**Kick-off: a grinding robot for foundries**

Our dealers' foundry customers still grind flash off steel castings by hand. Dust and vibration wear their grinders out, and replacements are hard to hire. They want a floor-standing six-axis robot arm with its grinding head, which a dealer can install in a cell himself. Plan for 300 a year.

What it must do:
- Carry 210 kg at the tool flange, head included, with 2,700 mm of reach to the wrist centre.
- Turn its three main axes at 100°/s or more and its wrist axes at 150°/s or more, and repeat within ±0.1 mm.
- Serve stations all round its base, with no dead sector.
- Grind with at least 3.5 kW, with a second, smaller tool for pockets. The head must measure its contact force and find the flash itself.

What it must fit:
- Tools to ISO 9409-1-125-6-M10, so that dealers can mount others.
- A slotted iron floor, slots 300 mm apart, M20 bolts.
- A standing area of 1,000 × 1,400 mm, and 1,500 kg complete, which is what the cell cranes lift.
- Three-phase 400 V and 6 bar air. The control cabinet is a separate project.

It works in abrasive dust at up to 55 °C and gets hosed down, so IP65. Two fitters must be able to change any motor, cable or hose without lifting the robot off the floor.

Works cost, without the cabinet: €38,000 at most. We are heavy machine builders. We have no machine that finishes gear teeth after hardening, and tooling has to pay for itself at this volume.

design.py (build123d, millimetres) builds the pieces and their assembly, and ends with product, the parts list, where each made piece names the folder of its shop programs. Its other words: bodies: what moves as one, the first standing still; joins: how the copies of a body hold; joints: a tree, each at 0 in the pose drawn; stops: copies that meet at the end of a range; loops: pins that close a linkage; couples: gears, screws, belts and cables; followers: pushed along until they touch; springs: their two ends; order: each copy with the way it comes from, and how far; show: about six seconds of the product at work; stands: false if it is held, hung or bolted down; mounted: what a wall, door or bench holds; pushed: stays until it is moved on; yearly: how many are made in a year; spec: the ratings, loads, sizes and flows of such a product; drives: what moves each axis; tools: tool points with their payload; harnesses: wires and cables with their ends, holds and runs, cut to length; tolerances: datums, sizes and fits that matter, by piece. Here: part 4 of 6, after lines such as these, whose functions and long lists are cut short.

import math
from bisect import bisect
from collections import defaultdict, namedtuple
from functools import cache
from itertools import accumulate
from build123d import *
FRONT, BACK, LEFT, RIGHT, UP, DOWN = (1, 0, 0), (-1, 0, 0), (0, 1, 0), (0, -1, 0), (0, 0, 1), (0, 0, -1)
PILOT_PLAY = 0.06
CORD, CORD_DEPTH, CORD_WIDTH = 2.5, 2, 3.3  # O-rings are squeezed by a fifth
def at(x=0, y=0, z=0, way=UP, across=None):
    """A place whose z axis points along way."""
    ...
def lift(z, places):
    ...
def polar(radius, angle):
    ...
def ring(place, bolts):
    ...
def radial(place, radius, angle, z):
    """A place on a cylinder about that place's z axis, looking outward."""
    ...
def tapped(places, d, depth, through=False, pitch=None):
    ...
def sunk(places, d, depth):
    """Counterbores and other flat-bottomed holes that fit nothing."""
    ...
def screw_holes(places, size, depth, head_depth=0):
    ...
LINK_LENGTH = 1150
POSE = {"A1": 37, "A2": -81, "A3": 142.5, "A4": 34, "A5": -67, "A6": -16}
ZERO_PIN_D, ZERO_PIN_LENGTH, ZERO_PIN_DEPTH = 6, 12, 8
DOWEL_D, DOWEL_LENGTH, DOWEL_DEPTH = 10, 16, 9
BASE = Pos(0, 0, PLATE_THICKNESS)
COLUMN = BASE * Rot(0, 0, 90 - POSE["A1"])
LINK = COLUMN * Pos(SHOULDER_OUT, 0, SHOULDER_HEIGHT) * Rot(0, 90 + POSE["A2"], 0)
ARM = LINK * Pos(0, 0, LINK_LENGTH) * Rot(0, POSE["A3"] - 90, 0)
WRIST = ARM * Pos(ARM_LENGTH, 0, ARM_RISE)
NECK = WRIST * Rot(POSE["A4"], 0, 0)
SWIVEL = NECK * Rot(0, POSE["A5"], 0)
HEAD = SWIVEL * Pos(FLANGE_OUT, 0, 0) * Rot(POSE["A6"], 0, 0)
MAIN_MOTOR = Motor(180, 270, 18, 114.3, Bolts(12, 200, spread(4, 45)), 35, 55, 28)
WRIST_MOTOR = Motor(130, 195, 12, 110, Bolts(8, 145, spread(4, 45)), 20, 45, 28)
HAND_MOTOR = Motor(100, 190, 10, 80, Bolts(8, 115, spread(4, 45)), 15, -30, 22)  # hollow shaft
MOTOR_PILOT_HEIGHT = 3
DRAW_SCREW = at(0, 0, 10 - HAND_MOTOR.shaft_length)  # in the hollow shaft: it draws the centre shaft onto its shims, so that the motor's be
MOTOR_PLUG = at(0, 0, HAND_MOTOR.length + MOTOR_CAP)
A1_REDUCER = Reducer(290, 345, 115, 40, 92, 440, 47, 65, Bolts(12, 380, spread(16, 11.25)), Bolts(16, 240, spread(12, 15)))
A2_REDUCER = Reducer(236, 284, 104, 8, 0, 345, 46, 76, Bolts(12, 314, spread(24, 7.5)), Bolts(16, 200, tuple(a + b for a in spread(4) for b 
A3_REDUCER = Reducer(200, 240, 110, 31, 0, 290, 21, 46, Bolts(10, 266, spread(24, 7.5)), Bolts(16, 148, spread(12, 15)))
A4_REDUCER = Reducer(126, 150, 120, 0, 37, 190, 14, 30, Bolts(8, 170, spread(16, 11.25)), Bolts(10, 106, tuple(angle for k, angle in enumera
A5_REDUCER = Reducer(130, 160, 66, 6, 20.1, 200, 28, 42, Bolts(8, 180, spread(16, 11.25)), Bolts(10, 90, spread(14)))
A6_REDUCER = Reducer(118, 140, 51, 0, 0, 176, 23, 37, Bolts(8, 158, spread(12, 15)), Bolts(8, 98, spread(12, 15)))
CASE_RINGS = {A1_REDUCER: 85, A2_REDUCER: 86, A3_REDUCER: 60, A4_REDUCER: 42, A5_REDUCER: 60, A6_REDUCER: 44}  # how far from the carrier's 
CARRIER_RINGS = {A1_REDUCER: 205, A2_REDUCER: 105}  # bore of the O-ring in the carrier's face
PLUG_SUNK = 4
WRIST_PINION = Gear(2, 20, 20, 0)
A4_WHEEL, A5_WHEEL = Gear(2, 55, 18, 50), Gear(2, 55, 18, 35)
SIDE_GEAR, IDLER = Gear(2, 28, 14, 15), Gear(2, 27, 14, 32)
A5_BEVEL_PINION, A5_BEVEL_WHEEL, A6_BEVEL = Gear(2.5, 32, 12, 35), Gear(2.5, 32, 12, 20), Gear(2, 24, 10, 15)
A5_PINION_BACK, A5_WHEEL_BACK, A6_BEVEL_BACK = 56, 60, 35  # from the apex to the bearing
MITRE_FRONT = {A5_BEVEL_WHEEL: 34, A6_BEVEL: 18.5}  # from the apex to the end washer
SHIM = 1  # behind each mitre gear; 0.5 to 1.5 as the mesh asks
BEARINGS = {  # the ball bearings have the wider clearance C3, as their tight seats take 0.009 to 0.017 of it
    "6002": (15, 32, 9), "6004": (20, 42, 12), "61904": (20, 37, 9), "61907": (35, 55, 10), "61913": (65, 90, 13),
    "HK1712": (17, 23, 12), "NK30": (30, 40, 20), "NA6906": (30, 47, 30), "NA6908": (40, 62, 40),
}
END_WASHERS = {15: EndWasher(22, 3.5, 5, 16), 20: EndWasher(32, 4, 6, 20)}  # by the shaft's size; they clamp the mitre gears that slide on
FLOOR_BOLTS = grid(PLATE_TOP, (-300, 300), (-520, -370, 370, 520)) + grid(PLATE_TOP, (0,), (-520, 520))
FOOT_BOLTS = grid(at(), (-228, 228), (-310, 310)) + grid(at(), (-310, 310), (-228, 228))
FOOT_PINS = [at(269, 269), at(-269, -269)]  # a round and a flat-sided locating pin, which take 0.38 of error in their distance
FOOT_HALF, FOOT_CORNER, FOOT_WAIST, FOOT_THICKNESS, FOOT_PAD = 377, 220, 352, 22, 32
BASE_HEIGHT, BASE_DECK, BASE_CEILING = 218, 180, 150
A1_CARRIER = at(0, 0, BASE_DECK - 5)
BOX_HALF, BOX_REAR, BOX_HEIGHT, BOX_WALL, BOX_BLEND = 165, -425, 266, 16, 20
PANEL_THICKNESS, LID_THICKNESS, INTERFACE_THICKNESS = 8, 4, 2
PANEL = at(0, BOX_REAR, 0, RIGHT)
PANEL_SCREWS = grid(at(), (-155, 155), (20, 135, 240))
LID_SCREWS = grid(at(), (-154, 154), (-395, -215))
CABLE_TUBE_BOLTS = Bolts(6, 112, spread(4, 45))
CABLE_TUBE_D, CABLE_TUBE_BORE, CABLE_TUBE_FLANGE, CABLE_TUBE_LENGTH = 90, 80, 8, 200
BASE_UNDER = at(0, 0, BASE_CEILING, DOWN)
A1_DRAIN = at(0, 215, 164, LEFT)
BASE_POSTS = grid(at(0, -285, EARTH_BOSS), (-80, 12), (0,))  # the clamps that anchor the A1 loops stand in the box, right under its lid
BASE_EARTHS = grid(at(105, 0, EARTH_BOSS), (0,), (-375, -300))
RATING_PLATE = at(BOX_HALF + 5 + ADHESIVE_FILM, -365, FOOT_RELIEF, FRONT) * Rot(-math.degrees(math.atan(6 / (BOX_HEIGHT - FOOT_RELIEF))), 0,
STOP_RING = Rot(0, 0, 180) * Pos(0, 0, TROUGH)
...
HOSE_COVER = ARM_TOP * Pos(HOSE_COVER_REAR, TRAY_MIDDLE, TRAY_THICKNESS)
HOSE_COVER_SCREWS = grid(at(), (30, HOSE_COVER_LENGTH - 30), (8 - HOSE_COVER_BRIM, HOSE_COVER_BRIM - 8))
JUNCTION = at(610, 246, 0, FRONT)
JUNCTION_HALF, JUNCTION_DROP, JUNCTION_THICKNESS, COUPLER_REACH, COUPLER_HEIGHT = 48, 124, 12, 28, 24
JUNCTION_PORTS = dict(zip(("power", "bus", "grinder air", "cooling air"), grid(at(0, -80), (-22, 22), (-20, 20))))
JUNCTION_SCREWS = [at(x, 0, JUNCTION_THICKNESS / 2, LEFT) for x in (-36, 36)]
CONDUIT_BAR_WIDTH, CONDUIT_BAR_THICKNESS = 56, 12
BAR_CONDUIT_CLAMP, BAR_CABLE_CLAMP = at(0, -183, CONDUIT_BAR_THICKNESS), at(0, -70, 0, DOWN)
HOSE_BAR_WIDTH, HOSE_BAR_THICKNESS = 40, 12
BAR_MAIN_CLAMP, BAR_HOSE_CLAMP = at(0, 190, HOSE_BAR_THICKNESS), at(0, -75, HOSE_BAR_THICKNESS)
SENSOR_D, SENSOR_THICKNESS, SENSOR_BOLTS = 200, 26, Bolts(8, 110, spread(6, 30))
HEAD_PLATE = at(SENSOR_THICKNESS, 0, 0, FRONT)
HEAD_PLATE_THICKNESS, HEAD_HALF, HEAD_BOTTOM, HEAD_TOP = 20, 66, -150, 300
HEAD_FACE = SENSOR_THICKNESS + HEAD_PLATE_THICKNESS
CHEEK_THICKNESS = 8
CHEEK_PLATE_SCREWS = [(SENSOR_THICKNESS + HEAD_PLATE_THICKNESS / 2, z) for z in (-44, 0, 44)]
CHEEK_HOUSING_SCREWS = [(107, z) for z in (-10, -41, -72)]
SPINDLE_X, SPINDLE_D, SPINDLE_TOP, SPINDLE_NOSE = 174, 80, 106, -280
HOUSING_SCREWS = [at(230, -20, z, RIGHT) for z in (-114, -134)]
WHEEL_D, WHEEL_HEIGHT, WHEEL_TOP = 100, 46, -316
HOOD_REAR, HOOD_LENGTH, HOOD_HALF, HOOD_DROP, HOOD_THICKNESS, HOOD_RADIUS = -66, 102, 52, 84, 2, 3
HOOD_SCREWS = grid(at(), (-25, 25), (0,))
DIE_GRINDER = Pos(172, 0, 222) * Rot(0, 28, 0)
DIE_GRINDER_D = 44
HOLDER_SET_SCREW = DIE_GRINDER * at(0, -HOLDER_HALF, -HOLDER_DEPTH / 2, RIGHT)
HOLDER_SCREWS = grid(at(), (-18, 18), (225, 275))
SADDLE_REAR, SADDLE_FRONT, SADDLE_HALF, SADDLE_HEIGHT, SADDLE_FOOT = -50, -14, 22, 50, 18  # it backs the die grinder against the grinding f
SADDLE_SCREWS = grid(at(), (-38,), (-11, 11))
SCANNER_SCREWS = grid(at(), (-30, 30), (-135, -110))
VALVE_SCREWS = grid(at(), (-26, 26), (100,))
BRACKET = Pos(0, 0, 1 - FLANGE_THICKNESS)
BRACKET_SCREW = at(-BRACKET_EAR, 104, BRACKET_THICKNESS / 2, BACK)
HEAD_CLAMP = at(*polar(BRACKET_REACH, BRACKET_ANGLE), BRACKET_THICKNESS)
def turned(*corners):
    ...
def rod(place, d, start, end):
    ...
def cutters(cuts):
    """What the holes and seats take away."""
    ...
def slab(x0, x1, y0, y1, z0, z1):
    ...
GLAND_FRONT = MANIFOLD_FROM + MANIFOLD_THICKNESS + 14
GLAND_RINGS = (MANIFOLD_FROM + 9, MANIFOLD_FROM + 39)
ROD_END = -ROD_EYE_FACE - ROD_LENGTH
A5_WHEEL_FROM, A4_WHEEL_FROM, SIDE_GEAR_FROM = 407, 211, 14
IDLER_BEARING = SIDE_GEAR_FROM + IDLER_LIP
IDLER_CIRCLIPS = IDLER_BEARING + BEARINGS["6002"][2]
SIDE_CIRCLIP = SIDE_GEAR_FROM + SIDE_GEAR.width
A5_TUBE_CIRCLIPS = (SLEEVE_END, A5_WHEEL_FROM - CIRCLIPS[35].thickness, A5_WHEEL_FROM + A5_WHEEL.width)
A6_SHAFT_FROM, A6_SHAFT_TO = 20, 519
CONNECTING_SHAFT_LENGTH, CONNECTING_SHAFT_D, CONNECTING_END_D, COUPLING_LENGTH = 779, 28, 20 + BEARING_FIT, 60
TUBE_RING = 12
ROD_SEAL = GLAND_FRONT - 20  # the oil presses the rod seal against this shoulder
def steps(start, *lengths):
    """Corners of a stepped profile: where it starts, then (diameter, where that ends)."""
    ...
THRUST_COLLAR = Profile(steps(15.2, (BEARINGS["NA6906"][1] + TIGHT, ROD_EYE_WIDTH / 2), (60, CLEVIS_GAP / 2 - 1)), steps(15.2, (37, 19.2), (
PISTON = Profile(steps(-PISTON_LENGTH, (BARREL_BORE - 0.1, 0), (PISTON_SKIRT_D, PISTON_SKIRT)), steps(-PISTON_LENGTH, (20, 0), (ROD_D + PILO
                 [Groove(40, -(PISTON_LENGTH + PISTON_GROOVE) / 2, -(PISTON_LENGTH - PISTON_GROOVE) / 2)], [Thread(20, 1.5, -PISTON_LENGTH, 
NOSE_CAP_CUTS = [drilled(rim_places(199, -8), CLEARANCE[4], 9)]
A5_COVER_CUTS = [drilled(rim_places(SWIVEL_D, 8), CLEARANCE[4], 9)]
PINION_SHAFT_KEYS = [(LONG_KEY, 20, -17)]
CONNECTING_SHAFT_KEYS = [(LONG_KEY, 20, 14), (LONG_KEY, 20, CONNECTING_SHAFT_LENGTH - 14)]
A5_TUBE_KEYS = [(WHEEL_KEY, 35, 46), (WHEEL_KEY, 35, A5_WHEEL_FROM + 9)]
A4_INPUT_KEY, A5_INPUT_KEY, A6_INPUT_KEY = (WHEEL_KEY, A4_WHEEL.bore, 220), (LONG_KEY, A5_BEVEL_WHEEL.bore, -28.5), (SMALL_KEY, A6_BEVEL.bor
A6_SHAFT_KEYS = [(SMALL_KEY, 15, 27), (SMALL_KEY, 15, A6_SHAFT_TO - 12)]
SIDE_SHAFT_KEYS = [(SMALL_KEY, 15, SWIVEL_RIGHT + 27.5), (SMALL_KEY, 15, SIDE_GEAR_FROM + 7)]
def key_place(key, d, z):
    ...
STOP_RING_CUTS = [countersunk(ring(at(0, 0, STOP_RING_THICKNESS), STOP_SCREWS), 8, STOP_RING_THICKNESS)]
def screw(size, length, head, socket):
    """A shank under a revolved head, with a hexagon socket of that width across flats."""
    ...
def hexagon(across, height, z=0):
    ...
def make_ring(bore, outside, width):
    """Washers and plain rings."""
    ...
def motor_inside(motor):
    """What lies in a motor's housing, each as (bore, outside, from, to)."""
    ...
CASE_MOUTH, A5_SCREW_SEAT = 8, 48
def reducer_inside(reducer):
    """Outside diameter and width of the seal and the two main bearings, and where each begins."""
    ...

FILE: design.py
@cache
def make_clamp(bore, width, height, stud, tilt, cuff):
    """A two-part pipe clamp on a stem with a stud; the pipe runs along x, and dips by the tilt. A cuff leads it out of the clamp."""
    wall, mouth = stud, Pos(0, 0, height) * Rot(0, tilt, 0) * at(way=FRONT)
    with BuildPart() as clamp:
        with BuildSketch(Plane(mouth)):
            Circle(bore / 2 + wall)
            RectangleRounded(bore + 4 * wall, 2 * wall, 3)
        extrude(amount=width / 2, both=True)
        add([rod(at(), stud, -CLAMP_STUD, 0), rod(at(), width - 2, 0, height)])
        add(rod(mouth, bore, -2 * width, 2 * width), mode=Mode.SUBTRACT)
        if cuff:
            add(mouth * turned((bore, 0), (bore + 14, 0), (bore + 14, cuff), (bore + 9, cuff), (bore, width / 2)))
            add([mouth * Pos(0, 0, z) * make_ring(bore + 12, bore + 20, 8) for z in (width / 2 + 6, cuff - 8)])
    return clamp.part


SENSOR_CUTS = [*screw_holes(ring(at(0, 0, SENSOR_THICKNESS), FLANGE_BOLTS), 10, SENSOR_THICKNESS, 11), tapped(ring(at(0, 0, SENSOR_THICKNESS), SENSOR_BOLTS), 8, 15), sunk([FLANGE_PIN * TURNED_OVER], 10.2, 7)]
SCANNER_CUTS = [tapped([at(HEAD_FACE, 0, 0, FRONT) * place * TURNED_OVER for place in SCANNER_SCREWS], 6, 12)]
SPINDLE_CUTS = [tapped(lift(SPINDLE_TOP, HOOD_SCREWS), 6, 16)]
SPINDLE_SOCKET, SCANNER_SOCKET = at(0, SPINDLE_D / 2 + 14, -5, LEFT), at(74, 62, -120, LEFT)
VALVE_INLETS, VALVE_SOCKETS = ([at(x, 62, z, LEFT) for x in (62, 86)] for z in (90, 112))
SENSOR_OUTLET, VALVE_OUTLET, GRINDER_INLET = at(74, -62, 176, RIGHT), at(74, 0, 176, LEFT), at(0, 18, -90, LEFT)
COOLING_OUTLET, COOLING_INLET = at(60, 0, 70, DOWN), at(-SPINDLE_D / 2 - 6, 0, 12, BACK)
COOLING_VENTS = [radial(at(), 38, angle, -205) for angle in (50, 90, 130)]
SENSOR_SOCKET = Rot(0, 0, 140) * at(SENSOR_D / 2 + 10, 0, 16, FRONT)


def make_force_sensor():
    with BuildPart() as sensor:
        add(turned((0, -6), *steps(-6, (FLANGE_CENTRE - PILOT_PLAY, 0), (SENSOR_D - 14, 7), (SENSOR_D, SENSOR_THICKNESS), (50 - PILOT_PLAY, SENSOR_THICKNESS + 6)), (0, SENSOR_THICKNESS + 6)))
        add(rod(SENSOR_SOCKET, 14, -14, 0))
        add(cutters(SENSOR_CUTS), mode=Mode.SUBTRACT)
    return sensor.part


@cache
def make_set_screw(size, length):
    return screw(size, length, [(size, 0)], size / 2)


@cache
def make_board_spacer():
    with BuildPart() as spacer:
        add([hexagon(5.5, 16), rod(at(), 3, -5, 0)])
        add(rod(at(), 3, 8, 16), mode=Mode.SUBTRACT)
    return spacer.part


@cache
def make_dowel_pin(d, length):
    return turned((0, 0), (0.8 * d, 0), (d, 0.1 * d), (d, length - 0.1 * d), (0.8 * d, length), (0, length))


def make_scanner():
    with BuildPart() as scanner:
        with BuildSketch(Plane.XZ) as outline:
            Polygon((HEAD_FACE, -92), (HEAD_FACE, -160), (70, -200), (126, -204), (126, -150), (91, -150), (91, -92), align=None)
            fillet(outline.vertices(), 5)
        extrude(amount=52, both=True)
        add([rod(SCANNER_SOCKET, 14, -12, 0), rod(at(68, -52, -118, RIGHT), 38, 0, 12)])
        add(cutters(SCANNER_CUTS), mode=Mode.SUBTRACT)
    return scanner.part


def make_spindle_stator():
    with BuildPart() as stator:
        add(turned((36.1, SPINDLE_NOSE), (52, SPINDLE_NOSE), (56, -240), (74, -190), (SPINDLE_D, -160), (SPINDLE_D, SPINDLE_TOP), (0, SPINDLE_TOP), (0, 70.2), (46, 70.2), (46, -100.2), (36.1, -100.2)))
        add([rod(SPINDLE_SOCKET, 26, -22, 0), rod(COOLING_INLET, 16, -14, 0), at(30, 0, 62, FRONT) * turned((0, 0), *steps(0, (18, 34), (32, 48), (8, 68)), (0, 68))])
        add(cutters([*SPINDLE_CUTS, sunk(COOLING_VENTS, 10, 12)]), mode=Mode.SUBTRACT)
    return stator.part


def make_spindle_rotor():
    return turned((0, WHEEL_TOP - 20), *steps(WHEEL_TOP - 20, (14, WHEEL_TOP), (36, -100), (45, 70)), (0, 70))


def make_grinding_wheel():
    return turned((0, -WHEEL_HEIGHT), (WHEEL_D - 16, -WHEEL_HEIGHT), (WHEEL_D, 10 - WHEEL_HEIGHT), (WHEEL_D, -14), (60, 0), (14, 0), (14, -23), (0, -23))


def make_die_grinder_body():
    with BuildPart() as body:
        add(turned((0, -100), *steps(-100, (24, -80), (DIE_GRINDER_D - PILOT_PLAY, 50)), (26, 100), (12.1, 100), (12.1, 30.2), (31, 30.2), (31, -50.2), (0, -50.2)))
        add(rod(GRINDER_INLET, 18, -14, 0))
    return body.part


def make_die_grinder_rotor():
    return turned((0, -50), *steps(-50, (30, 30), (12, 102), (18, 116), (8, 130)), (0, 130))


def make_ball_stone():
    with BuildPart() as stone:
        with Locations((0, 0, 25)):
            Sphere(28)
        split(bisect_by=Plane.XY)
        add(rod(at(), 8, 0, 16), mode=Mode.SUBTRACT)
    return stone.part


def make_valve_block():
    with BuildPart() as valve:
        add(slab(HEAD_FACE, 100, -52, 52, 76, 126))
        chamfer(valve.edges().filter_by(Axis.X), 4)
        add([rod(at(74, y, 126), 30, 0, 36) for y in (-18, 18)] + [rod(place, 16, -12, 0) for place in [*VALVE_SOCKETS, COOLING_OUTLET]] + [rod(place, 20, -12, 0) for place in VALVE_INLETS])
        add(rod(SENSOR_OUTLET, 34, -62, 0))
        add(cutters(screw_holes([at(100, 0, 0, FRONT) * place for place in VALVE_SCREWS], 6, 100 - HEAD_FACE, 34)), mode=Mode.SUBTRACT)
    return valve.part


# ---- Where each copy goes, what it moves with and what joins it, in the order of assembly

PLACES, BODIES, JOINS = defaultdict(list), defaultdict(list, base=[]), []


def direction(place, way=UP):
    return (place * Pos(way)).position - place.position


def fit(piece, body, *places):
    """Enters copies of a piece, and gives their names."""
    names = [f"{piece}-{len(PLACES[piece]) + k + 1}" for k in range(len(places))]
    PLACES[piece] += places
    BODIES[body] += names
    return names


def step(copies, place, travel):
    """The copies come along the place's z axis: from above it or, with a negative travel, from below."""
    return {"put": copies, "from": direction(place, UP if travel > 0 else DOWN), "travel": abs(travel)}


def put(piece, body, place, travel=80, pressed=()):
    copies = fit(piece, body, place)
    JOINS.extend([copies[0], other, "press"] for other in pressed)
    return step(copies, place, travel)


def put_all(piece, body, frame, places, travel=70):
    places = [frame * place for place in places]
    return step(fit(piece, body, *places), places[0], travel)


def aside(name, place, travel, *group):
    return [{"group": name, "steps": list(group)}, step(["@" + name], place, travel)]


def last(piece):
    return f"{piece}-{len(PLACES[piece])}"


def put_bearing(name, place, housing, shaft, travel=30):
    """housing, shaft: (body, the copy in or on which that ring is pressed; None if it slides there)."""
    outer, inner = fit(f"Bearing {name} outer", housing[0], place), fit(f"Bearing {name} inner", shaft[0], place)
    JOINS.extend([race[0], copy, "press"] for race, (_, copy) in ((outer, housing), (inner, shaft)) if copy)
    return step(outer + inner, place, travel)


def put_mitre_gear(piece, gear, body, apex, travel=30):
    """It slides onto its key, and a screw in the shaft's end clamps it; so it comes off again when the mesh asks for another shim."""
    washer = END_WASHERS[gear.bore]
    face = apex * at(0, 0, MITRE_FRONT[gear] - washer.thickness, DOWN)
    return [put(piece, body, apex, -travel), put(f"End washer {washer.d}", body, face, travel), put(f"Countersunk screw M{washer.screw}x{washer.length}", body, face, travel)]


def put_circlip(d, body, place, z, travel=30):
    return put(f"Circlip {d}", body, place * Pos(0, 0, z), travel)


def put_shim(bore, body, apex, back, travel=-30):
    return put(f"Shim {bore}", body, apex * Pos(0, 0, back - SHIM), travel)


def put_dowels(body, copy, frame, holes):
    return [put("Dowel pin", body, frame * hole, 30, [copy]) for hole in lift(-DOWEL_LENGTH / 2, holes)]


def put_zero_pins(body, copy, frame, *holes):
    return [put("Zero pin", body, frame * hole, 20, [copy]) for hole in lift(-ZERO_PIN_DEPTH, holes)]


def put_o_ring(bore, body, place, z, travel=20, cord=CORD):
    return put(f"O-ring {bore:g}x{cord:g}", body, place * Pos(0, 0, z), travel)


def motor_o_ring(motor, place, body):
    """It lies between the motor's pilot and the floor of its seat."""
    return put_o_ring(int(motor.pilot - 2 * CORD), body, place, -MOTOR_PILOT_HEIGHT - CORD_DEPTH / 2)


def put_plugs(body, frame, ports):
    return [put("Drain plug", body, frame * port, 20) for port in lift(-PLUG_SUNK, ports)]


def put_keys(shaft, body, place, keys):
    # A key is tight in its P9 seat by tolerance alone; both are drawn at the nominal width
    return [put(f"Key {key.width}x{key.length}", body, place * key_place(key, d, z), 12, [shaft]) for key, d, z in keys]


def put_motor(name, motor, place, body, rotor_body, travel=100):
    inside = {part: place * Pos(0, 0, size[2]) for part, size in motor_inside(motor).items()}
    copies = fit(f"{name} stator", body, place) + fit(f"{name} rotor", rotor_body, place * Rot(0, 0, ROTOR_TURN.get(rotor_body, 0)))
    copies += fit(f"{name} bearing", body, inside["front bearing"], inside["rear bearing"]) + fit(f"{name} brake", body, inside["brake"]) + fit(f"{name} resolver", body, inside["resolver"])
    return step(copies, place, travel)


def motor_screws(motor, place, body):
    return put_all("Cap screw M12x35" if motor is MAIN_MOTOR else "Cap screw M8x25", body, place, ring(at(0, 0, motor.flange), motor.bolts))


def main_drive(axis, place, body):
    rotor = f"{axis} rotor"
    motor = [put_motor("Main motor", MAIN_MOTOR, place, body, rotor), put(f"{axis} input pinion", rotor, place, -70, [last("Main motor rotor")])]
    return [motor_o_ring(MAIN_MOTOR, place, body), *aside(f"{axis} motor", place, 320, *motor), motor_screws(MAIN_MOTOR, place, body)]


def put_reducer(axis, reducer, case, carrier, travel, input_shaft=None):
    """case, carrier, input_shaft: (body, place)."""
    body, place = case
    seal, *bearings = [place * Pos(0, 0, start) for start in reducer_inside(reducer)[2]]
    copies = fit(f"{axis} reducer case", *case) + fit(f"{axis} reducer carrier", *carrier) + fit(f"{axis} main bearing", body, *bearings) + fit(f"{axis} reducer seal", body, seal)
    unit = step(copies + (fit(f"{axis} input shaft", *input_shaft) if input_shaft else []), place, travel)
    face_ring = [put_o_ring(CARRIER_RINGS[reducer], *carrier, CORD_DEPTH / 2, -20)] if reducer in CARRIER_RINGS else []
    return aside(f"{axis} reducer", place, travel, unit, put_o_ring(reducer.body - 2 * CORD_DEPTH, *case, CASE_RINGS[reducer], 200), *face_ring)


def case_screws(piece, reducer, body, place):
    return put_all(piece, body, place, ring(at(0, 0, reducer.flange_from, DOWN), reducer.case_bolts))


def meshed(angle, gear, mate, toward):
    """The angle of a mate that lies in the direction toward, so that its gaps take the gear's teeth."""
    return toward + 180 + 180 / mate.teeth - (angle - toward) * gear.teeth / mate.teeth


CROSS_TURN = 180 / A6_BEVEL.teeth
IDLER_TURN = meshed(CROSS_TURN, SIDE_GEAR, IDLER, 180)
SIDE_TURN = meshed(IDLER_TURN, IDLER, SIDE_GEAR, 180)
CENTRE_TURN = CROSS_TURN - (SIDE_TURN - POSE["A5"] - 180)
TUBE_TURN = 180 / A5_BEVEL_PINION.teeth
PINION_TURN = {axis: meshed(POSE["A4"] - TUBE_TURN, A4_WHEEL, WRIST_PINION, angle) for axis, angle in SHAFT_ANGLES.items()}
ROTOR_TURN = {"A4 shaft": -PINION_TURN["A4"], "A5 shaft": -PINION_TURN["A5"], "A6 shaft": CENTRE_TURN - POSE["A4"] + 180}

SIDE = SWIVEL * SIDE_CASE
CROSS_SHAFT, IDLER_AXIS, PIVOT_SHAFT = SIDE * Pos(CROSS_SHAFT_X, 0) * Rot(0, 0, CROSS_TURN), SIDE * Pos(CROSS_SHAFT_X / 2, 0) * Rot(0, 0, IDLER_TURN), SIDE * Rot(0, 0, SIDE_TURN)
CENTRE_SHAFT = NECK * at(way=BACK, across=RIGHT) * Rot(0, 0, CENTRE_TURN)
HOLLOW_SHAFT = NECK * at(way=BACK) * Rot(0, 0, TUBE_TURN)
A4_INPUT = NECK * A4_CARRIER * Rot(0, 0, TUBE_TURN)
PINIONS = {axis: WRIST * GEAR_PLATE * Pos(*polar(SHAFT_RADIUS, angle)) * Rot(0, 0, PINION_TURN[axis]) for axis, angle in SHAFT_ANGLES.items()}
MOTORS = {
    "A1": COLUMN * A1_MOTOR * Rot(0, 0, 90), "A2": COLUMN * A2_MOTOR * Rot(0, 0, 180), "A3": ARM * A3_MOTOR * Rot(0, 0, -90),
    "A4": ARM * REAR_MOTORS["A4"], "A5": ARM * REAR_MOTORS["A5"], "A6": WRIST * GEAR_PLATE * TURNED_OVER,
}
FLANGE = HEAD * at(way=FRONT)
SPINDLE = HEAD * Pos(SPINDLE_X, 0, 0)
MANIFOLD = CYLINDER * Pos(0, 0, MANIFOLD_FROM)
EYE = at(way=BACK, across=UP)
PANEL_FACE = BASE * PANEL * Pos(0, 0, PANEL_THICKNESS)
HATCH_FACE = ARM * HATCH * Pos(0, 0, HATCH_THICKNESS)
JUNCTION_FACES = {name: ARM * ARM_TOP * JUNCTION * place * Pos(0, 0, JUNCTION_THICKNESS) for name, place in JUNCTION_PORTS.items()}

CLAMPS = {  # kind, body, place
    "base cables": ("Cable post", "base", BASE * BASE_POSTS[0] * Rot(0, 0, 78)),
    "base hoses": ("Hose anchor", "base", BASE * BASE_POSTS[1] * Rot(0, 0, 80)),
    "column top": ("Trunk clamp", "column", COLUMN * HOSE_BAR * BAR_MAIN_CLAMP),
    "tail": ("Cable clamp", "column", COLUMN * TAIL_CLAMP * Rot(0, 0, 65)),
    "ledge": ("Cable clamp", "column", COLUMN * CONDUIT_BAR * BAR_CABLE_CLAMP),
    "link foot": ("Cable clamp", "link arm", LINK * LINK_CABLE_CLAMP * Rot(0, 0, 90)),
    "arm top": ("Cable clamp", "arm", ARM * ARM_CABLE_CLAMP * Rot(0, 0, 90)),
    "hose post": ("Hose post", "column", COLUMN * HOSE_BAR * BAR_HOSE_CLAMP * Rot(0, 0, -110)),
    "conduit start": ("Conduit cuff clamp", "column", COLUMN * CONDUIT_BAR * BAR_CONDUIT_CLAMP * Rot(0, 0, -20)),
    "conduit low": ("Conduit clamp", "link arm", LINK * LINK_CLAMPS[0] * Rot(0, 0, 90)),
    "conduit high": ("Conduit guide", "link arm", LINK * LINK_CLAMPS[1] * Rot(0, 0, 90)),
    "conduit end": ("Conduit end clamp", "arm", ARM * ARM_CONDUIT_CLAMP * Rot(0, 0, -90)),
    "under arm": ("Hose clip", "arm", ARM * ARM_HOSE_CLIP * Rot(0, 0, -80)),
    "forearm": ("Hose clamp", "arm", ARM * ARM_TOP * TRAY_CLAMPS[1]),
    "guide": ("Hose guide", "arm", ARM * ARM_TOP * TRAY_CLAMPS[0]),
    "head": ("Hose clamp", "head", FLANGE * BRACKET * HEAD_CLAMP * Rot(0, 0, 90)),
}
CLAMP_STEPS = {name: put(kind, body, place, 20) for name, (kind, body, place) in CLAMPS.items()}
CLAMP_STEPS["tail"]["path"] = [[0, 0, -14], 400 * direction(COLUMN, BACK)]

FOOT_STEPS = [
    put("Floor plate", "base", at()),
    *[put(piece, "base", BASE * place * Rot(0, 0, 45), 30, ["Floor plate-1"]) for piece, place in zip(("Locating pin", "Flat-sided pin"), FOOT_PINS)],
    put_all("Washer M20", "base", at(), FLOOR_BOLTS),
    put_all("Floor bolt", "base", at(), lift(3, FLOOR_BOLTS)),
    *aside(
        "foot", BASE, 100,
        put("Rotating column", "column", COLUMN),
        *put_zero_pins("column", "Rotating column-1", COLUMN, *COLUMN_ZEROS),
        put("Stop pin", "column", COLUMN * STOP_PIN, 60, ["Rotating column-1"]),
        put("Shaft seal 90", "column", COLUMN * Pos(0, 0, RING_BOTTOM + 52), -80, ["Rotating column-1"]),
        *put_reducer("A1", A1_REDUCER, ("column", COLUMN * A1_CARRIER), ("base", BASE * A1_CARRIER), -80),
        put("Stop dog", "column", COLUMN * DOG, -60),
        put_all("Cap screw M12x70", "column", COLUMN * DOG, ring(TURNED_OVER, DOG_BOLTS)),
        put_all("Cap screw M12x40", "column", COLUMN * DOG, ring(at(0, 0, STOP_DOG.height, DOWN), A1_REDUCER.case_bolts)[1:-1]),
        *aside(
            "base frame", BASE, -120,
            put("Base frame", "base", BASE),
            *put_zero_pins("base", "Base frame-1", BASE, BASE_ZERO),
            put("Rating plate", "base", BASE * RATING_PLATE, 20),
            *aside(
                "trailing stop", BASE, 120,
                put("Stop ring", "trailing stop", BASE * STOP_RING),
                put("Stop block", "trailing stop", BASE * STOP_RING, -80),
                put_all("Countersunk screw M8x25", "trailing stop", BASE * STOP_RING, STOP_RING_CUTS[0].places),
                *[put("Stop buffer", "trailing stop", BASE * STOP_RING * place, 20) for place in STOP_BUFFERS],
            ),
        ),
        put_all("Cap screw M16x50", "base", BASE, ring(BASE_UNDER, A1_REDUCER.carrier_bolts)),
        *aside("cable tube", BASE, -340, put("Cable tube", "base", BASE * Pos(0, 0, BASE_CEILING)), put_o_ring(CABLE_TUBE_D - 2 * CORD_DEPTH, "base", BASE, BASE_CEILING + TUBE_RING, 180)),
        put_all("Cap screw M6x16", "base", BASE, lift(CABLE_TUBE_FLANGE, ring(BASE_UNDER, CABLE_TUBE_BOLTS))),
        put("V-ring", "base", BASE * Pos(0, 0, COLUMN_DECK), 40, ["Cable tube-1"]),
        *[put("Tube liner", "base", BASE * at(0, 0, BASE_CEILING + z, way), 20, ["Cable tube-1"]) for z, way in ((CABLE_TUBE_LENGTH, UP), (-CABLE_TUBE_FLANGE, DOWN))],
    ),
    *[put(piece, "base", BASE * place) | {"path": [[0, 0, 70], place.position]} for piece, z in (("Washer M24", FOOT_PAD), ("Foot bolt", FOOT_PAD + 4)) for place in lift(z, FOOT_BOLTS)],
    put("Oil plug", "column", COLUMN * A1_OIL_PLUG),
    *put_plugs("base", BASE, [A1_DRAIN]),
    *main_drive("A1", MOTORS["A1"], "column"),
]

LINK_A2 = LINK * at(0, A2_CARRIER.position.Y, 0, RIGHT)

LINK_A3 = LINK * Pos(0, 0, LINK_LENGTH) * A3_CARRIER
ARM_STEPS = [
    *aside(
        "link arm", LINK_A2, 200,
        put("Link arm", "link arm", LINK),
        *put_zero_pins("link arm", "Link arm-1", LINK, *LINK_ZEROS),
        *put_reducer("A2", A2_REDUCER, ("link arm", LINK_A2), ("column", COLUMN * A2_CARRIER), -180),
        case_screws("Cap screw M12x50", A2_REDUCER, "link arm", LINK_A2),
        *[put("Buffer", "link arm", LINK * place, 30) for place in A2_BUFFERS + A3_BUFFERS],
        *put_plugs("link arm", LINK, A2_OIL_PORTS),
    ),
    *[put("Cap screw M16x50", "column", COLUMN * place) | {"path": [direction(COLUMN, way) for way in ((0, 100, 0), A2_MOTOR.position - place.position, (0, 400, 0))]}
      for place in lift(-17, ring(A2_MOTOR, A2_REDUCER.carrier_bolts))],
    *main_drive("A2", MOTORS["A2"], "column"),
    *aside(
        "arm", LINK_A3, 150,
        put("Arm", "arm", ARM),
        *put_zero_pins("arm", "Arm-1", ARM, ARM_ZERO),
        *put_dowels("arm", "Arm-1", ARM, ARM_DOWELS),
        put("Shaft seal 30", "arm", ARM * A3_SUPPORT * Pos(0, 0, -A3_SEAL_DEPTH), 110, ["Arm-1"]),
        put("Bearing NK30", "arm", ARM * A3_SUPPORT * Pos(0, 0, -BEARINGS["NK30"][2]), 100, ["Arm-1"]),
        *put_reducer("A3", A3_REDUCER, ("arm", ARM * A3_CARRIER), ("link arm", LINK_A3), -140),
        case_screws("Cap screw M10x45", A3_REDUCER, "arm", ARM * A3_CARRIER),
        *put_plugs("arm", ARM, lift(-3, A3_OIL_PORTS)),  # deeper, as the wall slopes here
        put("Screw plug", "arm", ARM * ARM_DRAIN, 30),
    ),
    put_all("Cap screw M16x60", "link arm", LINK, ring(at(0, ELBOW_FLOOR, LINK_LENGTH, RIGHT), A3_REDUCER.carrier_bolts)),
    put("Elbow cover", "link arm", LINK * ELBOW_COVER),
    put_all("Button screw M4x8", "link arm", LINK, lift(ELBOW_COVER_THICKNESS, ring(ELBOW_COVER, ELBOW_COVER_BOLTS))),
    *main_drive("A3", MOTORS["A3"], "arm"),
]


def side_shaft_steps(body, place, number):
    shaft, housing = f"Side shaft-{number}", ("swivel", "Spur gear housing-1")
    return [
        *aside(
            body, place, 120,
            put("Side shaft", body, place),
            put_bearing("6002", place * Pos(0, 0, SIDE_SHOULDERS[1]), housing, (body, shaft), 40),
            put("Spacer ring", body, place * Pos(0, 0, SIDE_CASE_FLOOR), 30),
            *put_keys(shaft, body, place, SIDE_SHAFT_KEYS[1:]),
            put("Side gear", body, place * Pos(0, 0, SIDE_GEAR_FROM), 30, [shaft]),  # cold, under the press, with the shaft standing on its end
            put_circlip(15, body, place, SIDE_CIRCLIP),
        ),
        put_bearing("6002", place * Pos(0, 0, SIDE_NOSE), housing, (body, shaft), -30),
        put_shim(15, body, place * Pos(0, 0, SWIVEL_RIGHT), A6_BEVEL_BACK),
        *put_keys(shaft, body, place, SIDE_SHAFT_KEYS[:1]),
        *put_mitre_gear("A6 mitre gear", A6_BEVEL, body, place * Pos(0, 0, SWIVEL_RIGHT)),
    ]


def pinion_steps(axis):
    place, body, shaft = PINIONS[axis], f"{axis} shaft", f"{axis} pinion shaft-1"
    return [
        put_bearing("61904", place, ("arm", "Gear plate-1"), (body, shaft), -30),
        put("Shaft seal 20", "arm", place * Pos(0, 0, PINION_SEAL), 40, ["Gear plate-1"]),
        *[put_bearing("61904", place * Pos(0, 0, PINION_BEARINGS + z), ("arm", "Gear plate-1"), (body, shaft)) for z in (0, BEARINGS["61904"][2])],
        put(f"{axis} pinion shaft", body, place, 110),
        *put_keys(shaft, body, place, PINION_SHAFT_KEYS),
    ]


def connecting_shaft(axis, number):
    body, shaft = f"{axis} shaft", f"Connecting shaft-{number}"
    place = PINIONS[axis] * Pos(0, 0, -33 - CONNECTING_SHAFT_LENGTH)
    return aside(
        f"{axis} connecting shaft", MOTORS[axis], 300,
        put("Connecting shaft", body, place),
        *put_keys(shaft, body, place, CONNECTING_SHAFT_KEYS),
        put("Shaft coupling", body, PINIONS[axis] * Pos(0, 0, -2 - COUPLING_LENGTH), 40, [shaft, f"{axis} pinion shaft-1"]),
        put("Motor coupling", body, place * Pos(0, 0, -1 - COUPLING_LENGTH / 2), -40, [shaft]),
    )


def rear_motor(axis):
    """Its keyed shaft slides into the coupling, so that the motor comes off alone."""
    return [motor_o_ring(WRIST_MOTOR, MOTORS[axis], "arm"), put_motor("Wrist motor", WRIST_MOTOR, MOTORS[axis], "arm", f"{axis} shaft"), motor_screws(WRIST_MOTOR, MOTORS[axis], "arm")]


# The A4 and A5 wheels and the A5 mitre pinion are 0.031 tight. Warmed to 150 C, their bores open by 0.052 or more, and they slide up to their shoulder, circlip or shim.
# The spur gear housing is warmed to 80 C to take its bearings.
WRIST_STEPS = [
    *aside(
        "wrist", WRIST * at(way=FRONT), 920,
        put("Wrist neck", "neck", NECK),
        put("Neck race", "neck", NECK * A4_CARRIER * Pos(0, 0, -NECK_RACE_WIDTH), 30, ["Wrist neck-1"]),
        *put_dowels("neck", "Wrist neck-1", NECK, NECK_DOWELS["A4"] + NECK_DOWELS["A5"]),
        *put_zero_pins("neck", "Wrist neck-1", NECK, *NECK_ZEROS),
        *aside(
            "swivel", NECK * A5_CARRIER, 200,
            put("Swivel housing", "swivel", SWIVEL),
            *put_zero_pins("swivel", "Swivel housing-1", SWIVEL, *SWIVEL_ZEROS),
            *put_reducer("A5", A5_REDUCER, ("swivel", SWIVEL * A5_CARRIER), ("neck", NECK * A5_CARRIER), 90, ("A5 input", NECK * A5_CARRIER * Rot(0, 0, 180))),
            put_all("Cap screw M8x30", "swivel", SWIVEL * A5_CARRIER, ring(at(0, 0, A5_REDUCER.flange_to), A5_REDUCER.case_bolts)),
            put("Shim 30", "neck", NECK * A5_CARRIER * Pos(0, 0, -4), -180),
            put_bearing("6004", NECK * A5_CARRIER * Pos(0, 0, -16), ("neck", "Wrist neck-1"), ("A5 input", "A5 input shaft-1"), -180),
            put_shim(20, "A5 input", NECK * at(way=LEFT), A5_WHEEL_BACK, -180),
            *put_keys("A5 input shaft-1", "A5 input", NECK * A5_CARRIER * Rot(0, 0, 180), [A5_INPUT_KEY]),
            *aside(
                "A6 drive", FLANGE, 60,
                *put_reducer("A6", A6_REDUCER, ("swivel", SWIVEL * A6_CARRIER), ("head", FLANGE * at(0, 0, -FLANGE_THICKNESS, DOWN)), 60, ("A6 input", SWIVEL * A6_CARRIER * Rot(0, 0, 180))),
                put_shim(15, "A6 input", SWIVEL * at(CROSS_SHAFT_X, 0, 0, FRONT), A6_BEVEL_BACK),
                *put_keys("A6 input shaft-1", "A6 input", SWIVEL * A6_CARRIER * Rot(0, 0, 180), [A6_INPUT_KEY]),
                *put_mitre_gear("A6 mitre gear", A6_BEVEL, "A6 input", SWIVEL * at(CROSS_SHAFT_X, 0, 0, FRONT, RIGHT)),
            ),
            case_screws("Cap screw M8x30", A6_REDUCER, "swivel", SWIVEL * A6_CARRIER),
        ),
        put_all("Cap screw M10x65", "neck", NECK * A5_CARRIER, ring(at(0, 0, A5_SCREW_SEAT), A5_REDUCER.carrier_bolts), 90),
        put("A5 cover", "swivel", SWIVEL * at(0, SWIVEL_LEFT, 0, LEFT)),
        *[put("Button screw M4x16", "swivel", SWIVEL * at(0, SWIVEL_LEFT, 0, LEFT) * place, 20) for place in A5_COVER_CUTS[0].places],
        *put_mitre_gear("A5 mitre wheel", A5_BEVEL_WHEEL, "A5 input", NECK * at(way=LEFT, across=BACK), 160),
        *aside(
            "shaft set", HOLLOW_SHAFT, 170,
            put("Bearing sleeve", "neck", HOLLOW_SHAFT),
            put_bearing("61907", HOLLOW_SHAFT * Pos(0, 0, A5_PINION_BACK), ("neck", "Bearing sleeve-1"), ("A5 tube", "Hollow shaft-1"), -30),
            put_bearing("61907", HOLLOW_SHAFT * Pos(0, 0, SLEEVE_END - 10), ("neck", "Bearing sleeve-1"), ("A5 tube", "Hollow shaft-1")),
            *aside("hollow shaft", HOLLOW_SHAFT, 150, put("Hollow shaft", "A5 tube", HOLLOW_SHAFT), put_circlip(35, "A5 tube", HOLLOW_SHAFT, A5_TUBE_CIRCLIPS[0], -150)),
            put_shim(35, "A5 tube", HOLLOW_SHAFT, A5_PINION_BACK),
            *put_keys("Hollow shaft-1", "A5 tube", HOLLOW_SHAFT, A5_TUBE_KEYS[:1]),
            put("A5 mitre pinion", "A5 tube", HOLLOW_SHAFT, -40, ["Hollow shaft-1"]),
            put("Bearing HK1712", "A5 tube", HOLLOW_SHAFT * Pos(0, 0, 38), -30, ["Hollow shaft-1"]),
            put("Centre shaft", "A6 shaft", CENTRE_SHAFT, 440),
            *put_keys("Centre shaft-1", "A6 shaft", CENTRE_SHAFT, A6_SHAFT_KEYS),
            *put_mitre_gear("A6 mitre gear", A6_BEVEL, "A6 shaft", CENTRE_SHAFT),
        ),
        put_bearing("61913", NECK * at(0, NECK_RIGHT + NECK_SEAL, 0, LEFT), ("neck", "Wrist neck-1"), ("swivel", None), -60),
        put("Shaft seal 72", "neck", NECK * at(0, NECK_RIGHT, 0, LEFT), -60, ["Wrist neck-1"]),
        put_o_ring(CROSS_BORE + 2, "swivel", CROSS_SHAFT, -CORD_DEPTH / 2),  # it lies on the recess's outer wall
        *aside(
            "spur gear housing", SIDE, 110,
            put("Spur gear housing", "swivel", SIDE),
            put("Seal race", "swivel", SIDE * at(0, 0, -SIDE_HUB, DOWN), 50, ["Spur gear housing-1"]),
            *put_plugs("swivel", SIDE, [SIDE_OIL_PORT]),
            *side_shaft_steps("pivot shaft", PIVOT_SHAFT, 1),
            *side_shaft_steps("cross shaft", CROSS_SHAFT, 2),
            put("Idler pin", "swivel", IDLER_AXIS, 40, ["Spur gear housing-1"]),
            *aside(
                "idler", IDLER_AXIS, 30,
                put("Idler gear", "idler", IDLER_AXIS * Pos(0, 0, SIDE_GEAR_FROM)),
                put_bearing("6002", IDLER_AXIS * Pos(0, 0, IDLER_BEARING), ("idler", "Idler gear-1"), ("swivel", None)),
                put_circlip(32, "idler", IDLER_AXIS, IDLER_CIRCLIPS),
            ),
            put_circlip(15, "swivel", IDLER_AXIS, IDLER_CIRCLIPS),
        ),
        put_all("Cap screw M8x35", "swivel", SIDE, lift(SIDE_CASE_THICKNESS - 12, SIDE_CASE_SCREWS)),
        put("Cover O-ring", "swivel", SIDE * Pos(0, 0, SIDE_CASE_THICKNESS - CORD_DEPTH / 2)),
        put("Side cover", "swivel", SIDE * Pos(0, 0, SIDE_CASE_THICKNESS)),
        put_all("Countersunk screw M5x12", "swivel", SIDE, lift(SIDE_CASE_THICKNESS + SIDE_COVER_THICKNESS, SIDE_COVER_SCREWS)),
        put("Tool flange", "head", FLANGE),
        put_all("Cap screw M8x20", "head", FLANGE, ring(at(0, 0, -9), A6_REDUCER.carrier_bolts)),
        *aside(
            "wrist body", WRIST * A4_CARRIER, 360,
            put("Wrist body", "arm", WRIST),
            *put_plugs("arm", WRIST, WRIST_OIL_PORTS),
            put_all("Cap screw M10x140", "arm", WRIST, ring(at(WRIST_REAR + 120, 0, 0, FRONT), WRIST_BOLTS), 270),  # they lie loose until the wrist is on the arm
            *put_reducer("A4", A4_REDUCER, ("arm", WRIST * A4_CARRIER), ("neck", NECK * A4_CARRIER), -220, ("A4 input", A4_INPUT)),
            case_screws("Cap screw M8x30", A4_REDUCER, "arm", WRIST * A4_CARRIER),
            put("Nose cap", "arm", WRIST * NOSE_CAP),
            *[put("Button screw M4x10", "arm", WRIST * NOSE_CAP * place, 30) for place in NOSE_CAP_CUTS[0].places],
            put("Shaft seal 130", "arm", WRIST * NOSE_CAP * Pos(0, 0, 14), 30, ["Nose cap-1"]),
        ),
        put_all("Cap screw M10x80", "neck", NECK * A4_CARRIER, ring(at(0, 0, A4_REDUCER.length - 55), A4_REDUCER.carrier_bolts), 300),
        put("A4 wheel", "A4 input", A4_INPUT * Pos(0, 0, A4_WHEEL_FROM), 130, ["A4 input shaft-1"]),
        put_circlip(35, "A5 tube", HOLLOW_SHAFT, A5_TUBE_CIRCLIPS[1], 130),
        *put_keys("Hollow shaft-1", "A5 tube", HOLLOW_SHAFT, A5_TUBE_KEYS[1:]),
        put("A5 wheel", "A5 tube", HOLLOW_SHAFT * Pos(0, 0, A5_WHEEL_FROM), 110, ["Hollow shaft-1"]),
        put_circlip(35, "A5 tube", HOLLOW_SHAFT, A5_TUBE_CIRCLIPS[2], 110),
        *aside(
            "gear plate", WRIST * GEAR_PLATE, -130,
            put("Gear plate", "arm", WRIST * GEAR_PLATE),
            *[put_o_ring(GEAR_PLATE_D - 3, "arm", WRIST * GEAR_PLATE, z, 40, 2) for z in GEAR_PLATE_RINGS],
            put_bearing("61907", WRIST * GEAR_PLATE * Pos(0, 0, GEAR_PLATE_THICKNESS - 10), ("arm", "Gear plate-1"), ("A5 tube", "Hollow shaft-1")),
            *pinion_steps("A4"),
            *pinion_steps("A5"),
        ),
        *[put_all(piece, "arm", WRIST * GEAR_PLATE, [place * TURNED_OVER for place in ring(at(0, 0, z), GEAR_PLATE_BOLTS)], 90) for piece, z in (("Sealing washer M6", 0), ("Cap screw M6x70", -1))],
        motor_o_ring(HAND_MOTOR, MOTORS["A6"], "arm"),
        *aside("A6 motor", MOTORS["A6"], 100, put_motor("Hand motor", HAND_MOTOR, MOTORS["A6"], "arm", "A6 shaft"), put("Shim pack", "A6 shaft", CENTRE_SHAFT * Pos(0, 0, A6_SHAFT_TO), -40)),
        motor_screws(HAND_MOTOR, MOTORS["A6"], "arm"),
        put("Sealing washer M6", "A6 shaft", MOTORS["A6"] * DRAW_SCREW, 200),
        put("Cap screw M6x25", "A6 shaft", MOTORS["A6"] * DRAW_SCREW * Pos(0, 0, 1), 200),
        put("Screw plug", "arm", MOTORS["A6"] * MOTOR_PLUG, 30),
        *connecting_shaft("A4", 1),
        *connecting_shaft("A5", 2),
    ),
    *rear_motor("A4"),
    *rear_motor("A5"),
]

BALANCER_STEPS = [  # the threads of eyes, piston, cylinder end and rod guide go together with thread lock; the oil is let down before a pin is drawn
    put("Tail pin", "column", COLUMN * TAIL_PIN, 90, ["Rotating column-1"]),
    {"group": "counterbalance", "steps": [
        put("Piston rod", "rod", ROD),
        put_o_ring(ROD_D - 2 * CORD_DEPTH, "rod", ROD, ROD_END + PISTON_RING, -50),
        put("Piston", "rod", ROD * Pos(0, 0, ROD_END), -50),
        put("Piston seal", "rod", ROD * Pos(0, 0, ROD_END + PISTON.grooves[0].start + 0.5), -30),
        put("Cylinder barrel", "cylinder", CYLINDER * Pos(0, 0, BARREL_FROM), -300),
        put("Breather", "cylinder", CYLINDER * Pos(0, 0, BARREL_FROM) * BARREL_VENT, 20),
        *aside("manifold", MANIFOLD, 160, put("Manifold", "cylinder", MANIFOLD), put_o_ring(BARREL_RING, "cylinder", MANIFOLD, CORD_DEPTH / 2, -20)),
        *aside(
            "rod guide", CYLINDER, 180,
            put("Rod guide", "cylinder", CYLINDER),
            *[put_o_ring(53, "cylinder", CYLINDER, z, -70, 3) for z in GLAND_RINGS[::-1]],
            put("Rod seal", "cylinder", CYLINDER * Pos(0, 0, ROD_SEAL - 5.7), -70),
            put("Rod wiper", "cylinder", CYLINDER * Pos(0, 0, GLAND_FRONT - 7), 20, ["Rod guide-1"]),
        ),
        put("Bellows", "cylinder", CYLINDER * Pos(0, 0, GLAND_FRONT), 100),
        put("Bellows clip", "cylinder", CYLINDER * Pos(0, 0, GLAND_FRONT - 9), 110),
        put("Cuff clip", "rod", CYLINDER * Pos(0, 0, GLAND_FRONT + 43), 70),
        put("Rod eye", "rod", ROD * EYE * Rot(0, 0, 180)) | {"from": direction(ROD)},
        put_bearing("NA6906", ROD * EYE * Pos(0, 0, -15), ("rod", "Rod eye-1"), ("link arm", "Horn pin-1"), 50),
        *[item for k, side in enumerate((at(), TURNED_OVER), 1) for item in aside(
            f"thrust collar {k}", ROD * EYE * side, 40,
            put("Thrust collar", "rod", ROD * EYE * side, 40, ["Rod eye-1"]),
            put("Pivot seal 30", "rod", ROD * EYE * side * Pos(0, 0, THRUST_COLLAR.bore[0][1]), -20, [f"Thrust collar-{k}"]),
        )],
        put("Grease nipple", "rod", ROD * EYE * Rot(0, 0, 180) * ROD_EYE_NIPPLE, 20),
        put("Cylinder end", "cylinder", CYLINDER, -40),
        put("Rear eye", "cylinder", CYLINDER * EYE) | {"from": direction(CYLINDER, DOWN)},
        put_bearing("NA6908", CYLINDER * EYE * Pos(0, 0, -20), ("cylinder", "Rear eye-1"), ("column", "Tail pin-1"), 60),
        *[put("Pivot seal 50", "cylinder", CYLINDER * EYE * side * Pos(0, 0, REAR_EYE_WIDTH / 2 - 5.5), 20, ["Rear eye-1"]) for side in (at(), TURNED_OVER)],
        put("Grease nipple", "cylinder", CYLINDER * EYE * REAR_EYE_NIPPLE, 20),
        put_all("Accumulator", "cylinder", MANIFOLD, ACCUMULATOR_PORTS, 20),
        put("Pressure gauge", "cylinder", MANIFOLD * GAUGE_PORT),
        put("Bleed plug", "cylinder", MANIFOLD * BLEED_PORT),
        put("Bursting disc", "cylinder", MANIFOLD * END_PORTS[0]),
        put("Filling valve", "cylinder", MANIFOLD * END_PORTS[1]),
    ]},
    step(["@counterbalance"], COLUMN * TAIL_PIN, 200) | {"turn": {"at": REAR_PIVOT, "axis": direction(COLUMN, LEFT), "angle": 12}},
    put("Horn pin", "link arm", LINK * HORN_PIN, 140),
    put("Pin keeper", "link arm", LINK * HORN_PIN),
    put_all("Countersunk screw M8x16", "link arm", LINK * HORN_PIN, lift(KEEPER_THICKNESS, KEEPER_SCREWS)),
    put("Tail cap", "column", COLUMN * TAIL_PIN),
    put("Countersunk screw M12x35", "column", COLUMN * TAIL_PIN * Pos(0, 0, 65)),
]

INTO_BOX = [[0, 0, BOX_HEIGHT - 6], [0, -400, 0]]
ELECTRIC_STEPS = [
    put("Converter box", "column", COLUMN * CONVERTER),
    put_all("Sealing washer M6", "column", COLUMN * CONVERTER, lift(CONVERTER_FLOOR, CONVERTER_SCREWS), 100),
    put_all("Cap screw M6x20", "column", COLUMN * CONVERTER, lift(CONVERTER_FLOOR + 1, CONVERTER_SCREWS), 100),
    put_all("Board spacer", "column", COLUMN * CONVERTER * at(0, BOARD.position.Y, CONVERTER_FLOOR), BOARD_SCREWS, 100),
    put("Converter board", "column", COLUMN * CONVERTER * BOARD),
    put_all("Cap screw M3x8", "column", COLUMN * CONVERTER * BOARD, lift(BOARD_THICKNESS, BOARD_SCREWS)),
    put_all("Cable gland M12", "column", COLUMN * CONVERTER, GLANDS, 20),
    put("Hose bar", "column", COLUMN * HOSE_BAR, 20),
    put_all("Cap screw M8x25", "column", COLUMN * HOSE_BAR, lift(HOSE_BAR_THICKNESS, HOSE_BAR_SCREWS)),
    put("Conduit bar", "column", COLUMN * CONDUIT_BAR, 20),
    put_all("Cap screw M8x25", "column", COLUMN * CONDUIT_BAR, lift(CONDUIT_BAR_THICKNESS, CONDUIT_BAR_SCREWS), 40),
    *[CLAMP_STEPS[name] | {"path": [[0, 0, 150], [0, -95, 102], [0, -200, 0]]} for name in ("base cables", "base hoses")],
    put("Connector panel", "base", BASE * PANEL, 50),
    put_all("Button screw M6x16", "base", PANEL_FACE, PANEL_SCREWS),
    put_all("Blanking plug", "base", PANEL_FACE, BLANKING_PLUGS),
    put("Motor socket", "base", PANEL_FACE * MOTOR_SOCKET),
    put_all("Button screw M4x10", "base", PANEL_FACE * MOTOR_SOCKET, lift(5, MOTOR_SOCKET_SCREWS)),
    put("Interface plate", "base", PANEL_FACE),
    put_all("Round socket", "base", PANEL_FACE, [DATA_SOCKET, *lift(INTERFACE_THICKNESS, [TOOL_POWER_SOCKET, TOOL_DATA_SOCKET])]),
    put_all("Air fitting", "base", PANEL_FACE, [PURGE_INLET, *lift(INTERFACE_THICKNESS, [COOLING_AIR_INLET])]),
    put_all("Wide air fitting", "base", PANEL_FACE, lift(INTERFACE_THICKNESS, [GRINDER_AIR_INLET])),
    put("Earth stud", "base", PANEL_FACE * EARTH_STUD),
    put("Earth stud", "link arm", LINK * LINK_EARTH, 20),
    put_all("Earth stud", "base", BASE, BASE_EARTHS) | {"path": INTO_BOX},
    put("Hose tray", "arm", ARM * ARM_TOP),
    put_all("Button screw M8x25", "arm", ARM * ARM_TOP, lift(TRAY_THICKNESS, TRAY_SCREWS)),
    put("Junction plate", "arm", ARM * ARM_TOP * JUNCTION) | {"from": direction(ARM, DOWN)},
    put_all("Cap screw M6x25", "arm", ARM * ARM_TOP * JUNCTION, lift(TRAY_THICKNESS, JUNCTION_SCREWS)),
    *[put(piece, "arm", place, 40) for piece, place in zip(("Power coupler", "Bus coupler", "Wide air fitting", "Air fitting"), JUNCTION_FACES.values())],
    step(fit("Retractor frame", "arm", ARM * RETRACTOR) + fit("Retractor shoe", "retractor", ARM * RETRACTOR)
         + fit("Retractor spring", "arm", *[ARM * RETRACTOR * place for place in lift(SPRING_SEAT, RETRACTOR_RODS)]), ARM, 100),
    put_all("Cap screw M6x20", "arm", ARM * RETRACTOR, lift(8, RETRACTOR_SCREWS)),
    put("Cable bushing", "link arm", LINK * CABLE_EXIT, 60, ["Link arm-1"]),
]

CHEEK_SCREWS = CHEEK_PLATE_SCREWS + CHEEK_HOUSING_SCREWS

HEAD_STEPS = [
    put("Hose bracket", "head", FLANGE * BRACKET, 40),
    put("Cap screw M8x55", "head", FLANGE * BRACKET * BRACKET_SCREW, 60),
    put("Dowel pin", "head", FLANGE * FLANGE_PIN * Pos(0, 0, -10), 30, ["Tool flange-1"]),
    put("Force sensor", "head", FLANGE),
    put_all("Cap screw M10x25", "head", FLANGE, ring(at(0, 0, SENSOR_THICKNESS - 11), FLANGE_BOLTS)),
    *aside(
        "head plate", FLANGE, 60,
        put("Head plate", "head", HEAD * HEAD_PLATE),
        put("Valve block", "head", HEAD) | {"from": direction(FLANGE)},
        put_all("Cap screw M6x30", "head", HEAD * HEAD_PLATE, lift(HEAD_PLATE_THICKNESS + 20, VALVE_SCREWS)),
        put("Scanner", "head", HEAD) | {"from": direction(FLANGE)},
        put("Grinder holder", "head", HEAD) | {"from": direction(FLANGE)},
        put_all("Cap screw M6x30", "head", HEAD * HEAD_PLATE, [place * TURNED_OVER for place in SCANNER_SCREWS + HOLDER_SCREWS]),
    ),
    put_all("Cap screw M8x25", "head", HEAD * HEAD_PLATE, ring(at(0, 0, HEAD_PLATE_THICKNESS - 9), SENSOR_BOLTS)),
    step(fit("Die grinder body", "head", HEAD * DIE_GRINDER) + fit("Die grinder rotor", "die grinder", HEAD * DIE_GRINDER), HEAD * DIE_GRINDER, 110),
    put("Set screw M8x10", "head", HEAD * HOLDER_SET_SCREW * Pos(0, 0, -PILOT_PLAY / 2)),
    put("Grinder saddle", "head", HEAD * DIE_GRINDER, 140),
    put_all("Cap screw M6x30", "head", HEAD * DIE_GRINDER, lift(SADDLE_FOOT, SADDLE_SCREWS)),
    put("Ball stone", "die grinder", HEAD * DIE_GRINDER * Pos(0, 0, 116)),
    put("Cheek plate", "head", HEAD * at(0, -HEAD_HALF, 0, RIGHT)),
    put("Cheek plate", "head", HEAD * at(0, HEAD_HALF + CHEEK_THICKNESS, 0, RIGHT), -80),
    *aside(
        "spindle", FLANGE, 200,
        put("Spindle holder", "head", HEAD),
        step(fit("Spindle stator", "head", SPINDLE) + fit("Spindle rotor", "spindle", SPINDLE), SPINDLE, 350),
        put_all("Cap screw M8x35", "head", HEAD, HOUSING_SCREWS),
        put("Spindle hood", "head", SPINDLE * Pos(0, 0, SPINDLE_TOP), 100),
        put_all("Button screw M6x16", "head", SPINDLE, lift(SPINDLE_TOP + HOOD_THICKNESS, HOOD_SCREWS)),
    ),
    *[put_all("Cap screw M8x20", "head", HEAD, [at(x, way[1] * (HEAD_HALF + CHEEK_THICKNESS), z, way) for x, z in CHEEK_SCREWS]) for way in (LEFT, RIGHT)],
    put("Grinding wheel", "spindle", SPINDLE * Pos(0, 0, WHEEL_TOP), -40),
]
JOINS += [
    ["Spindle holder-1", "Spindle stator-1", "clamp"], ["Hose bracket-1", "Tool flange-1", "clamp"],
    ["Bellows-1", "Rod guide-1", "clamp"], ["Bellows clip-1", "Bellows-1", "clamp"],
    ["Bearing sleeve-1", "Wrist neck-1", "press"],
    ["Rating plate-1", "Base frame-1", "glue"],  # self-adhesive
    *[[f"{axis} reducer carrier-1", "Wrist neck-1", "glue"] for axis in ("A4", "A5")],  # flange sealant: these screwed faces have no room for an O-ring
    ["Seal race-1", "Spur gear housing-1", "glue"], ["Neck race-1", "Wrist neck-1", "glue"], ["Bearing NA6908 outer-1", "Rear eye-1", "glue"],  # retaining compound in these light press fits
]

EARTH_LUGS = {  # stud, body, and the face under the lug
    "supply": ("Earth stud-1", "base", PANEL_FACE * EARTH_STUD * Pos(0, 0, 6)),
    "panel": ("Earth stud-1", "base", PANEL_FACE * EARTH_STUD * at(0, 0, -PANEL_THICKNESS, DOWN)),
    "link": ("Earth stud-2", "link arm", LINK * LINK_EARTH * Pos(0, 0, 6)),
    "strap": ("Earth stud-3", "base", BASE * BASE_EARTHS[0] * Pos(0, 0, 6)),
    "base": ("Earth stud-4", "base", BASE * BASE_EARTHS[1] * Pos(0, 0, 6)),
}
LUG_THICKNESS = 1

CLOSING_STEPS = [
    *[put("Earth nut", body, face * Pos(0, 0, LUG_THICKNESS), 18) | ({"path": [16 * direction(face), *INTO_BOX]} if name in ("panel", "strap", "base") else {})
      for name, (_, body, face) in EARTH_LUGS.items()],
    put("Hose cover", "arm", ARM * HOSE_COVER, 110),
    put_all("Button screw M5x12", "arm", ARM * HOSE_COVER, lift(HOOD_THICKNESS, HOSE_COVER_SCREWS)),
    put_o_ring(HATCH_RING, "arm", ARM * HATCH, -CORD_DEPTH / 2),
    *aside("hatch", HATCH_FACE, 80, put("Arm hatch", "arm", ARM * HATCH), put_all("Round socket", "arm", HATCH_FACE, HATCH_SOCKETS)),
    put_all("Button screw M6x16", "arm", HATCH_FACE, ring(at(), HATCH_BOLTS)),
    put("Air fitting", "arm", HATCH_FACE * HATCH_INLET),
    put("Connector lid", "base", BASE * Pos(0, 0, BOX_HEIGHT)) | {"path": [[0, 0, 5], [0, -400, 0]]},
    put_all("Button screw M6x16", "base", BASE, lift(BOX_HEIGHT + LID_THICKNESS, LID_SCREWS), 20),
    put("Converter gasket", "column", COLUMN * CONVERTER * Pos(0, 0, CONVERTER_HEIGHT - GASKET_REBATE)) | {"path": [[0, 0, 8], 200 * direction(COLUMN, BACK)]},
    put("Converter lid", "column", COLUMN * CONVERTER * Pos(0, 0, CONVERTER_HEIGHT)) | {"path": [[0, 0, 8], 200 * direction(COLUMN, BACK)]},
    put_all("Button screw M4x10", "column", COLUMN * CONVERTER, lift(CONVERTER_HEIGHT + CONVERTER_LID, CONVERTER_LID_SCREWS)),
]

# ---- Wiring. The cabinet, which holds the drives, the brake outputs and the stop circuit, is left out.
# Motor socket: 400 V from the six drives and 24 V for each brake (1.3 A, 0.7 A), one cable to each motor.
# Its contacts 1 to 12 (690 V 40 A) take U, V, W and earth of A1 to A3, 13 to 24 (500 V 16 A) those of the wrist, and 25 to 36 (250 V 10 A) the brakes alone.
# At 1.6 N m/A, holding the rated load at full reach takes up to 14 A on A2 and A3 and 6 A on the wrist; A1 averages under 10 A. Peaks of 55 A and 15 A last under a second.
# Earth: column, arm and head through their motors' cables, panel, base and link arm at studs, on bare metal.
# Data socket: 24 V 0.3 A and RS-485 to the converter board, which excites and reads each resolver and winding sensor through a cable of its own.
# Tool sockets: 400 V 8 A from the spindle's inverter, which its thermistor trips, 24 V 1 A with the bus for scanner, sensor and valves, and 6 bar air.
# One valve runs the die grinder, whose 780 L/min lose 0.3 bar in 8 m of 10 mm bore and 0.2 bar in fittings and valve.
# The other blows 600 L/min through the spindle, which carry off its 600 W of loss at a rise of 50 K.
# Purge air: 0.3 bar to the arm; its regulator is left out with the cabinet


def spot(frame, *point):
    return (frame * Pos(*point)).position


def end(copy, by, place, **more):
    return {"on": copy, "by": by, "at": place.position, "out": direction(place), "row": direction(place, FRONT), **more}


def clamp_holds(*names):
    bores = {name: place * Pos(0, 0, CLAMP_SIZES[kind].height) * Rot(0, CLAMP_SIZES[kind].tilt, 0) for name, (kind, _, place) in CLAMPS.items()}
    return {name: {"by": CLAMP_STEPS[name]["put"][0], "at": bores[name].position, "along": direction(bores[name], FRONT)} for name in names}


def gland_hold(copy, z=10):
    piece, number = copy.rsplit("-", 1)
    place = PLACES[piece][int(number) - 1]
    return {"by": copy, "at": spot(place, 0, 0, z), "along": direction(place)}


def breakout(frame, point, way):
    return {"at": spot(frame, *point), "along": direction(frame, way)}


def earth_lug(name, out):
    stud, _, face = EARTH_LUGS[name]
    return {"on": stud, "by": "ring M8", "at": face.position, "out": out, "row": direction(face)}


def behind_panel(place, depth):
    return PANEL_FACE * place * at(0, 0, -depth, DOWN)
